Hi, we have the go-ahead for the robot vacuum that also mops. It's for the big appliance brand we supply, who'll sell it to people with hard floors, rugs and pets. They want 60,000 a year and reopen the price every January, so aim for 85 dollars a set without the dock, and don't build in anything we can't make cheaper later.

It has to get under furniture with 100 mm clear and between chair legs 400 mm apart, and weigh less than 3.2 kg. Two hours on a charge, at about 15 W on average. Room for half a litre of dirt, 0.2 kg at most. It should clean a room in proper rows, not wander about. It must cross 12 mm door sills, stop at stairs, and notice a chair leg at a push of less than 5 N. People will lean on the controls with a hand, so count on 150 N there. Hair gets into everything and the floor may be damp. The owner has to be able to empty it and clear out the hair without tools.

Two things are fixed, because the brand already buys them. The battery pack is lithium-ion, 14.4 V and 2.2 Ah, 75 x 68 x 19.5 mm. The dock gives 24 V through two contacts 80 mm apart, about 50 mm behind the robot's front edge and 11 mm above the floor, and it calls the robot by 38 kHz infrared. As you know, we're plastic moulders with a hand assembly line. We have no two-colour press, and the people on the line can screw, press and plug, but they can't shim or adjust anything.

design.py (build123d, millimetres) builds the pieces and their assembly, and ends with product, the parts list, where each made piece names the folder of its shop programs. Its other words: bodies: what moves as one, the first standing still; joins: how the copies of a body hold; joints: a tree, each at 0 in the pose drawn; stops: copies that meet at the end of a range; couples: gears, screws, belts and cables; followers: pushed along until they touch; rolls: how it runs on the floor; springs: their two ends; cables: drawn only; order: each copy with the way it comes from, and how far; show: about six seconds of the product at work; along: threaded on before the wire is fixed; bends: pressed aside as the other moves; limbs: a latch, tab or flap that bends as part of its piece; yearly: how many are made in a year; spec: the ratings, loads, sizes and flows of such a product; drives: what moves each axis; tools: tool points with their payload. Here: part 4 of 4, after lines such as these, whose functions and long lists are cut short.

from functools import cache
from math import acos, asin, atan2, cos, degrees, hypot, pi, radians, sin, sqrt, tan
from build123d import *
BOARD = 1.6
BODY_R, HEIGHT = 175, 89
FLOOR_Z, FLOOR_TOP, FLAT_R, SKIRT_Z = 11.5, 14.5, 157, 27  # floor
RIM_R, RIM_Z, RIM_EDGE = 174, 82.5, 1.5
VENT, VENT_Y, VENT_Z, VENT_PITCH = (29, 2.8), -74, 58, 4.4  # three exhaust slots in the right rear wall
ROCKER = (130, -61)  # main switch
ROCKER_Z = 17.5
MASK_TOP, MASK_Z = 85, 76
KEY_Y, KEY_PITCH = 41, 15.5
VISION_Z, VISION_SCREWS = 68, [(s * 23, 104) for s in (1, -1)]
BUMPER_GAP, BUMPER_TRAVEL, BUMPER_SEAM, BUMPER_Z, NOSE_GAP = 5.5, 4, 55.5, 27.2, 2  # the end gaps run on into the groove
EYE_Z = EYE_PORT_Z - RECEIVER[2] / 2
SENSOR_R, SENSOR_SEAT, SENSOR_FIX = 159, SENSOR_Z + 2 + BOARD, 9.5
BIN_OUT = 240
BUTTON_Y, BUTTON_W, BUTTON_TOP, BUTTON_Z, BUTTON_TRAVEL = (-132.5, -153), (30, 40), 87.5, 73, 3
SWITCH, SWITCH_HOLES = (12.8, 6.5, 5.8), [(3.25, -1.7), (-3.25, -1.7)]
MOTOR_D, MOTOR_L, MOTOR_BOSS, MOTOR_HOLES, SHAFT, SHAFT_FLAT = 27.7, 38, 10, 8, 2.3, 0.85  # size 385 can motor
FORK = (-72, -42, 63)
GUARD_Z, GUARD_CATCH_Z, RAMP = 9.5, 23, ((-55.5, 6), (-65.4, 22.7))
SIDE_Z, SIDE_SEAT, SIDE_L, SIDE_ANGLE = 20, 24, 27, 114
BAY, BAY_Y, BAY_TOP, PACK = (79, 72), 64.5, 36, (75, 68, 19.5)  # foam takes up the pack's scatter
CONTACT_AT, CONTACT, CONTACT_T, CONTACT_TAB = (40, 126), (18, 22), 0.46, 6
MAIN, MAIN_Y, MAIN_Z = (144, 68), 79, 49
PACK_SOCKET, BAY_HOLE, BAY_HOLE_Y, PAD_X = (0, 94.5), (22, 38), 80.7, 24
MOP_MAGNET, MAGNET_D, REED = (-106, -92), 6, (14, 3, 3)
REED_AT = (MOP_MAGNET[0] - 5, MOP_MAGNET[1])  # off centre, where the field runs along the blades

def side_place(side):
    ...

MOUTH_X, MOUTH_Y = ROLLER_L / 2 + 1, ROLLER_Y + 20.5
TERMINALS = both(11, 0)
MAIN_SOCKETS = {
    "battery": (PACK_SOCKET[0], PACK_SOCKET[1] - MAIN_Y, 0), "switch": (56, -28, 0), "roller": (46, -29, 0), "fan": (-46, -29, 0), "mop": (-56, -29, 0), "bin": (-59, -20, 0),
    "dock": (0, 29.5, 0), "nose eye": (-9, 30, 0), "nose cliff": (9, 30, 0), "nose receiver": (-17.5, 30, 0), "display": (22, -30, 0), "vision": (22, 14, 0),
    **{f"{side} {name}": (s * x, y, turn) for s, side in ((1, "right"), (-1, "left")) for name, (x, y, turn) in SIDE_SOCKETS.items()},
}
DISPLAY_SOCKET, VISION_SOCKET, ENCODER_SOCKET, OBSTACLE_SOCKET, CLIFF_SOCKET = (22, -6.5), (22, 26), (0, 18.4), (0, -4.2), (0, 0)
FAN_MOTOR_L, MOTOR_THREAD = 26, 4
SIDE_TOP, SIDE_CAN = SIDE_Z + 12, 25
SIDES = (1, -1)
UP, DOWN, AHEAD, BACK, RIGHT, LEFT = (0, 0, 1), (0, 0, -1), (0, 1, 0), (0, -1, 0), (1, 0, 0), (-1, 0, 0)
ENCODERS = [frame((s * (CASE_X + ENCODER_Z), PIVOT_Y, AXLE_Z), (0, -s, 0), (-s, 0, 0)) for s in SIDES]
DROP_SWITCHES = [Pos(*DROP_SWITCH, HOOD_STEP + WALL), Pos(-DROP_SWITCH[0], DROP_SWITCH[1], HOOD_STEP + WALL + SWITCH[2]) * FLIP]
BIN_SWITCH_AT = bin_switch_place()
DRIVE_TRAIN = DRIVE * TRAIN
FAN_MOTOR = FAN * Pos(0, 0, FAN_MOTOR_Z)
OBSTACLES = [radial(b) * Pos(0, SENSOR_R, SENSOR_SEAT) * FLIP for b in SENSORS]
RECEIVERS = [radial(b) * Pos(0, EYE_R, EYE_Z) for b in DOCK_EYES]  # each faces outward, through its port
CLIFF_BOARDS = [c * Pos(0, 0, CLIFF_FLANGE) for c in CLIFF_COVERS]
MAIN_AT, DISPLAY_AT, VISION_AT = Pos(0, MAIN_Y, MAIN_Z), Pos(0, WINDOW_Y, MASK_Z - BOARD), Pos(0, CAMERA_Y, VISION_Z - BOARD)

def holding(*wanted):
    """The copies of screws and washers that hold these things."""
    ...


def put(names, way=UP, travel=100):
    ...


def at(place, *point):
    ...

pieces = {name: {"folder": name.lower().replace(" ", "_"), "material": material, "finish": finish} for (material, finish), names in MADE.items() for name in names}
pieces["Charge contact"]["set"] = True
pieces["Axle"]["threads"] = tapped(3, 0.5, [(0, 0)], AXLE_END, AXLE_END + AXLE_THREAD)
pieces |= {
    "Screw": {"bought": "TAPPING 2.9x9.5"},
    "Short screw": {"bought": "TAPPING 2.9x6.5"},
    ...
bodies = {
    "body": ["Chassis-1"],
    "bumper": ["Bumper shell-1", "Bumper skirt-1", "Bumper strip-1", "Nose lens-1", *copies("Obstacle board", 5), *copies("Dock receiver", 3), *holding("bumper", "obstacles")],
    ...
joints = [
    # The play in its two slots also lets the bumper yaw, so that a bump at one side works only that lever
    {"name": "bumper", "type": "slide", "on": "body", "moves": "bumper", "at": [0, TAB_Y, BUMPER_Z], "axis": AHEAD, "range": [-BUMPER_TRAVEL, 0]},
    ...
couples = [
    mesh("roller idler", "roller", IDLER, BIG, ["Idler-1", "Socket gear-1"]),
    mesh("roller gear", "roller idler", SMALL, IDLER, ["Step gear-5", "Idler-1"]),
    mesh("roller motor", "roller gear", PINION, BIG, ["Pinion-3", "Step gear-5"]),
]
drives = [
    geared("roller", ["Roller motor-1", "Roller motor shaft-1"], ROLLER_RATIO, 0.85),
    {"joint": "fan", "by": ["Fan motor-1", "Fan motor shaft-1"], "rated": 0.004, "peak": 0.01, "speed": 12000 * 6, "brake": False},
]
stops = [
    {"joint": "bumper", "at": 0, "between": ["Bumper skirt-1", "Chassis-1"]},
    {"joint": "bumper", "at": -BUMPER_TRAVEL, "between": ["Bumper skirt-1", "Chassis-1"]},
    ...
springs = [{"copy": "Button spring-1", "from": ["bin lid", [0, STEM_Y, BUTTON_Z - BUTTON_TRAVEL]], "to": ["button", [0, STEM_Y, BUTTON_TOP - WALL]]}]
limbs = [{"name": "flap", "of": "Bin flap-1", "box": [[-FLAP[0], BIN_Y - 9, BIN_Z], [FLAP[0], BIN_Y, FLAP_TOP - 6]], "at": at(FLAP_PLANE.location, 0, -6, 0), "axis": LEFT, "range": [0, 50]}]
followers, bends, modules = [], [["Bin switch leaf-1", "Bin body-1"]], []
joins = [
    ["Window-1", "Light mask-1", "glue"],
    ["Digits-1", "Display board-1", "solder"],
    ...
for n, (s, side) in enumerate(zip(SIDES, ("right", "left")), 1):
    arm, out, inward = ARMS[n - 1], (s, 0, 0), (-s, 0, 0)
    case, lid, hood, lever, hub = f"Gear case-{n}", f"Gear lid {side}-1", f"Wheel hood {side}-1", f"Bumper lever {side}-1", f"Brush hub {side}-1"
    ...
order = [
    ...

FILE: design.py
    put(["Felt ring-3", "Felt ring-4"], DOWN, 20), put("@right side brush", DOWN, 20), put("@left side brush", DOWN, 20), put(holding("brushes"), DOWN, 20),
    put("@mop", DOWN, 30),
]

# Electrics
# Rails: 14.4 V, 4 A from the pack, through the 5 A fuse and the main switch, which cuts every drive; 24 V, 1.2 A from the dock, through
# the two contacts; 5 V, 1 A from the main board's step-down converter, which either of these feeds; 3.3 V, 0.5 A from its regulator.
# The charger works without the controller, on the pack's side of the switch: 0.12 A into a flat pack, then 1.2 A up to 16.8 V.
# The controller holds the converter on, and lets it go when the pack runs low; the dock or the switch starts it again.
# The 12 V motors are pulsed down from the pack's voltage.
# Wheel motors: a DRV8871 bridge each, limited to 2 A; six leads to the encoder board, with the Hall latches' 5 V and phases.
# Roller motor: a DRV8870 bridge, limited to 1.8 A by its shunt, which also tells the controller of a jam; a pair of leads.
# Fan and side brush motors: a 5.7 A low-side switch each, with flyback diode and shunt; a pair of leads each. The left brush's socket is poled the other way round.
# Drop, bin and mop switches: a pair of leads each to an input of the controller, which stops the drives when the robot is lifted or the bin is out.
# Cliff and obstacle boards: four leads each to an analogue input; dock receivers: three leads each; light barriers: on the main board.
# Display board and vision board: four leads each, with 3.3 V and a serial line. Pack: plus, thermistor and minus to the socket over the bay.
# Each lead ends in a crimped, keyed plug, of which only the socket is drawn
COLOURS = [f"{colour} plastic" for colour in ("red", "black", "white", "yellow", "blue", "green")]
PIN_PITCH, POWER_PITCH, SIGNAL_WIRE, POWER_WIRE = 2, 3.96, 0.6, 1.8  # the power wire is AWG 20, for JST VH contacts
SWITCH_PITCH = 1.5  # bin and mop switches have JST ZH plugs, which mate with no JST PH socket of a motor or the dock
DROP_PITCH = 2.5  # drop switches have JST XH plugs, which mate with no socket but a drop switch's


def cable(d, finish, corners, starts_on="body"):
    """Along these corners, each rounded to four diameters."""
    corners = [Vector(c) for c in corners]
    ways = [(b - a).normalized() for a, b in zip(corners, corners[1:])]
    points = [(corners[0], ways[0])]
    for corner, before, after in zip(corners[1:], ways, ways[1:]):
        reach = 4 * d * tan(radians(before.get_angle(after)) / 2)
        points += [(corner - before * reach, before), (corner + after * reach, after)]
    points.append((corners[-1], ways[-1]))
    rounded = lambda v, digits: [round(k, digits) for k in v]
    return {"d": d, "finish": finish, "through": [[starts_on if k < 2 else "body", rounded(p, 2), rounded(w, 3)] for k, (p, w) in enumerate(points)]}


def loom(cores, corners, starts_on="body", d=SIGNAL_WIRE):
    """Leads bundled two by two along these corners."""
    corners = [Vector(c) for c in corners]
    ways = [(b - a).normalized() for a, b in zip(corners, corners[1:])]
    section, leads = Plane((0, 0, 0), z_dir=ways[0]), []
    for k in range(cores):
        shift = (section.x_dir * (k % 2 - 0.5) + section.y_dir * (k // 2 - (cores - 1) // 2 / 2)) * 1.1 * d
        path = [corners[0] + shift]
        for corner, before, after in zip(corners[1:], ways, ways[1:]):
            mitre = shift - before * (shift.dot(before + after) / before.dot(before + after))
            path.append(corner + mitre)
            shift = mitre - after * mitre.dot(after)
        leads.append(cable(d, COLOURS[k], [*path, corners[-1] + shift], starts_on))
    return leads


def into(socket, z, pin=0):
    """The last two corners of a cable that comes in at height z and turns down into a socket of the main board."""
    x, y, turn = MAIN_SOCKETS[socket]
    x, y = x + pin * cos(radians(turn)), y + MAIN_Y + pin * sin(radians(turn))
    return [(x, y, z), (x, y, MAIN_Z + BOARD)]


def twin(d, terminals, leave, corners, socket, z, pitch=PIN_PITCH):
    """A red and a black lead, one above the other: from their terminals, first by the step leave, then round the corners; the red one to pin 1."""
    leads = []
    for k, colour, terminal in zip(SIDES, COLOURS, terminals):
        lift = Vector(0, 0, 0.6 * k * d)
        first = Vector(terminal) + Vector(leave) + (lift if leave[2] else Vector())
        leads.append(cable(d, colour, [terminal, first, *(Vector(c) + lift for c in corners), *into(socket, z + lift.Z, -k * pitch / 2)]))
    return leads


def switch_tags(place):
    return [at(place, x, -SWITCH[1] / 2 - 3, SWITCH[2] / 2) for x in (5, -5)]


def eye_loom(place, reach, corners):
    x, y = OBSTACLE_SOCKET
    return loom(4, [at(place, x, y, BOARD + 1.5), at(place, x, y - reach, BOARD + 1.5), *corners], "bumper")


def cliff_loom(place, rise, corners):
    return loom(4, [at(place, *CLIFF_SOCKET, BOARD), at(place, *CLIFF_SOCKET, rise), *corners])


PACK_TOP, PLUG_Z, EYE_LEADS_Z, RECEIVER_DROP = FLOOR_TOP + PACK[2] - 0.4, MAIN_Z - 4.5, SENSOR_SEAT - BOARD - 1.5, 3.4
display_x, display_y = at(DISPLAY_AT, *DISPLAY_SOCKET, 0)[:2]
vision_x, vision_y = at(VISION_AT, *VISION_SOCKET, 0)[:2]
cables = [
    *(cable(POWER_WIRE, colour, [(x, BAY_Y - PACK[1] / 2 + 1, PACK_TOP), (x, 64, PACK_TOP), (x, 69, PLUG_Z), (x, PACK_SOCKET[1] - 1, PLUG_Z)]) for x, colour in zip((POWER_PITCH, -POWER_PITCH, 0), COLOURS)),
    *twin(POWER_WIRE, [(ROCKER[0] + x, ROCKER[1], ROCKER_Z + 17) for x in (3.5, -3.5)], (0, 0, 9.5), [(92, -60, 44), (92, -39, 44), (88, -20, 59.5), (72, 5, 59.5), (56, 28, 73)], "switch", 73, POWER_PITCH),
    *twin(1.3, [at(DRIVE_TRAIN, x, y, -MOTOR_L - 2.5) for x, y in TERMINALS], (0, 0, 22), [(46, 26, 64)], "roller", 64),
    *twin(1.1, [at(FAN_MOTOR, x, y, -FAN_MOTOR_L - 1.5) for x, y in TERMINALS], (0, 14, 0), [(-46, 18, 20), (-48, 24, 63)], "fan", 63),
    *twin(1, switch_tags(BIN_SWITCH_AT), (0, 5, 0), [(FORK[0], -49, 55), (FORK[0], -33, 55), (-65, 30, 55), (-63, 44, 62)], "bin", 62, SWITCH_PITCH),
    *twin(1, [(REED_AT[0] + x, REED_AT[1], FLOOR_TOP + REED[2]) for x in (-5, 5)], (0, 0, 40), [(-99.5, -82, 58), (-99, -62, 58), (FORK[0], -54, 58), (FORK[0], -30, 58), (-56, 25, 64)], "mop", 64, SWITCH_PITCH),
    *loom(4, [(display_x, display_y, MASK_Z - BOARD), (display_x, display_y, 65), (-36, display_y, 65), (-36, 56, 63), *into("display", 63)]),  # slack, so that the top lifts off before its plugs are drawn
    *loom(4, [(vision_x, vision_y, VISION_Z - BOARD), (vision_x, vision_y, 55), (vision_x, 113, 55), (vision_x, 102, 61), (-36, 90, 61), (-36, 78, 61), (vision_x, 80, 61), *into("vision", 61)]),
    *cliff_loom(CLIFF_BOARDS[1], 20, [(9, 125, 60), *into("nose cliff", 60)]),
    *eye_loom(OBSTACLES[2], 11, [(-7, 134, 60), *into("nose eye", 60)]),
    *loom(3, [at(RECEIVERS[2], 0, 0, 0), at(RECEIVERS[2], 0, 0, -RECEIVER_DROP), at(RECEIVERS[2], -3, -20, -RECEIVER_DROP), (-17.5, 140, 68), (-17.5, 134, 60), *into("nose receiver", 60)], "bumper"),
]
for n, (s, side) in enumerate(zip(SIDES, ("right", "left"))):
    plug, tag = at(ENCODERS[n], ENCODER_SOCKET[0], ENCODER_SOCKET[1] + 3, BOARD + 2.4), (s * CONTACT_AT[0], CONTACT_AT[1] - CONTACT[1] / 2 + 2)
    cables += [
        *loom(6, [plug, (*plug[:2], 72), *into(f"{side} wheel", 72)], f"{side} arm", 1.1),
        *twin(1, switch_tags(DROP_SWITCHES[n]), (0, -7, 0), [(s * 128, 22, 64), (s * 80, 38, 64)], f"{side} drop", 64, DROP_PITCH),
        *twin(1, [at(side_place(s), SIDE_L + x, 0, SIDE_TOP + SIDE_CAN + 1.5) for x in (8, -8)], (0, 0, 5.5), [(s * 72, 104, 63.5)], f"{side} brush", 63.5),
        cable(1.3, COLOURS[n], [(*tag, FLOOR_TOP + CONTACT_T), (*tag, 62.5), *into("dock", 62.5, -s * PIN_PITCH / 2)]),
        *cliff_loom(CLIFF_BOARDS[1 + s], 25, [(s * 95, 84, 61), *into(f"{side} cliff", 61)]),
        *eye_loom(OBSTACLES[2 + s], 22, into(f"{side} inner eye", EYE_LEADS_Z)),
        *eye_loom(OBSTACLES[2 + 2 * s], 14, [(s * 95, 92.5, 66.5), *into(f"{side} outer eye", 66.5)]),
        *loom(3, [at(RECEIVERS[1 - n], 0, 0, 0), at(RECEIVERS[1 - n], 0, 0, -RECEIVER_DROP), (s * 113, 99, EYE_Z - RECEIVER_DROP), (s * 98, 97, 70), *into(f"{side} receiver", 70)], "bumper"),
    ]


def sweeping(turns):
    return {"right brush": 360 * turns, "left brush": 360 * turns, "roller": 1080 * turns, "fan": 2160 * turns}


product = {
    "name": "Robot vacuum and mop",
    "yearly": 60000,
    "pieces": pieces,
    "bodies": bodies,
    "joins": joins,
    "joints": joints,
    "stops": stops,
    "couples": couples,
    "followers": followers,
    "springs": springs,
    "limbs": limbs,
    "bends": bends,
    "drives": drives,
    "tools": [{"on": "Bin body-1", "at": [0, -115, 35], "payload_kg": 0.2}],
    "rolls": {"along": AHEAD, "wheels": [["right wheel", "Tyre-1"], ["left wheel", "Tyre-2"], ["front wheel", "Caster wheel-1"]]},
    "cables": cables,
    "order": order,
    "show": [
        {"move": {"roll": 300, **sweeping(3)}, "seconds": 2.2, "steady": True},
        {"move": {"bumper": -BUMPER_TRAVEL}, "seconds": 0.3},
        {"move": {"roll": 150, "bumper": 0, **sweeping(5)}, "seconds": 1.3, "steady": True},
        {"move": {"button": BUTTON_TRAVEL}, "seconds": 0.4},
        {"move": {"bin": 0.6 * BIN_OUT}, "seconds": 1},
        {"move": {"bin": 0}, "seconds": 1},
        {"move": {"button": 0}, "seconds": 0.3},
    ],
    "spec": {
        "size": [2 * BODY_R, 2 * BODY_R, HEIGHT], "grams": 2800, "volts": 14.4, "watts": 15, "run_hours": 2,
        "flows": [{"of": "air", "in": [0, MOUTH_Y - 1, GUARD_Z], "out": [round(sqrt((RIM_R - 0.5) ** 2 - VENT_Y**2), 1), VENT_Y, VENT_Z], "open": {"flap": 50}}],
        "loads": [{"on": "Window-1", "newtons": 150, "way": DOWN, "at": [0, KEY_Y, HEIGHT - 0.2]}],  # a hand that leans on the keys
    },
}
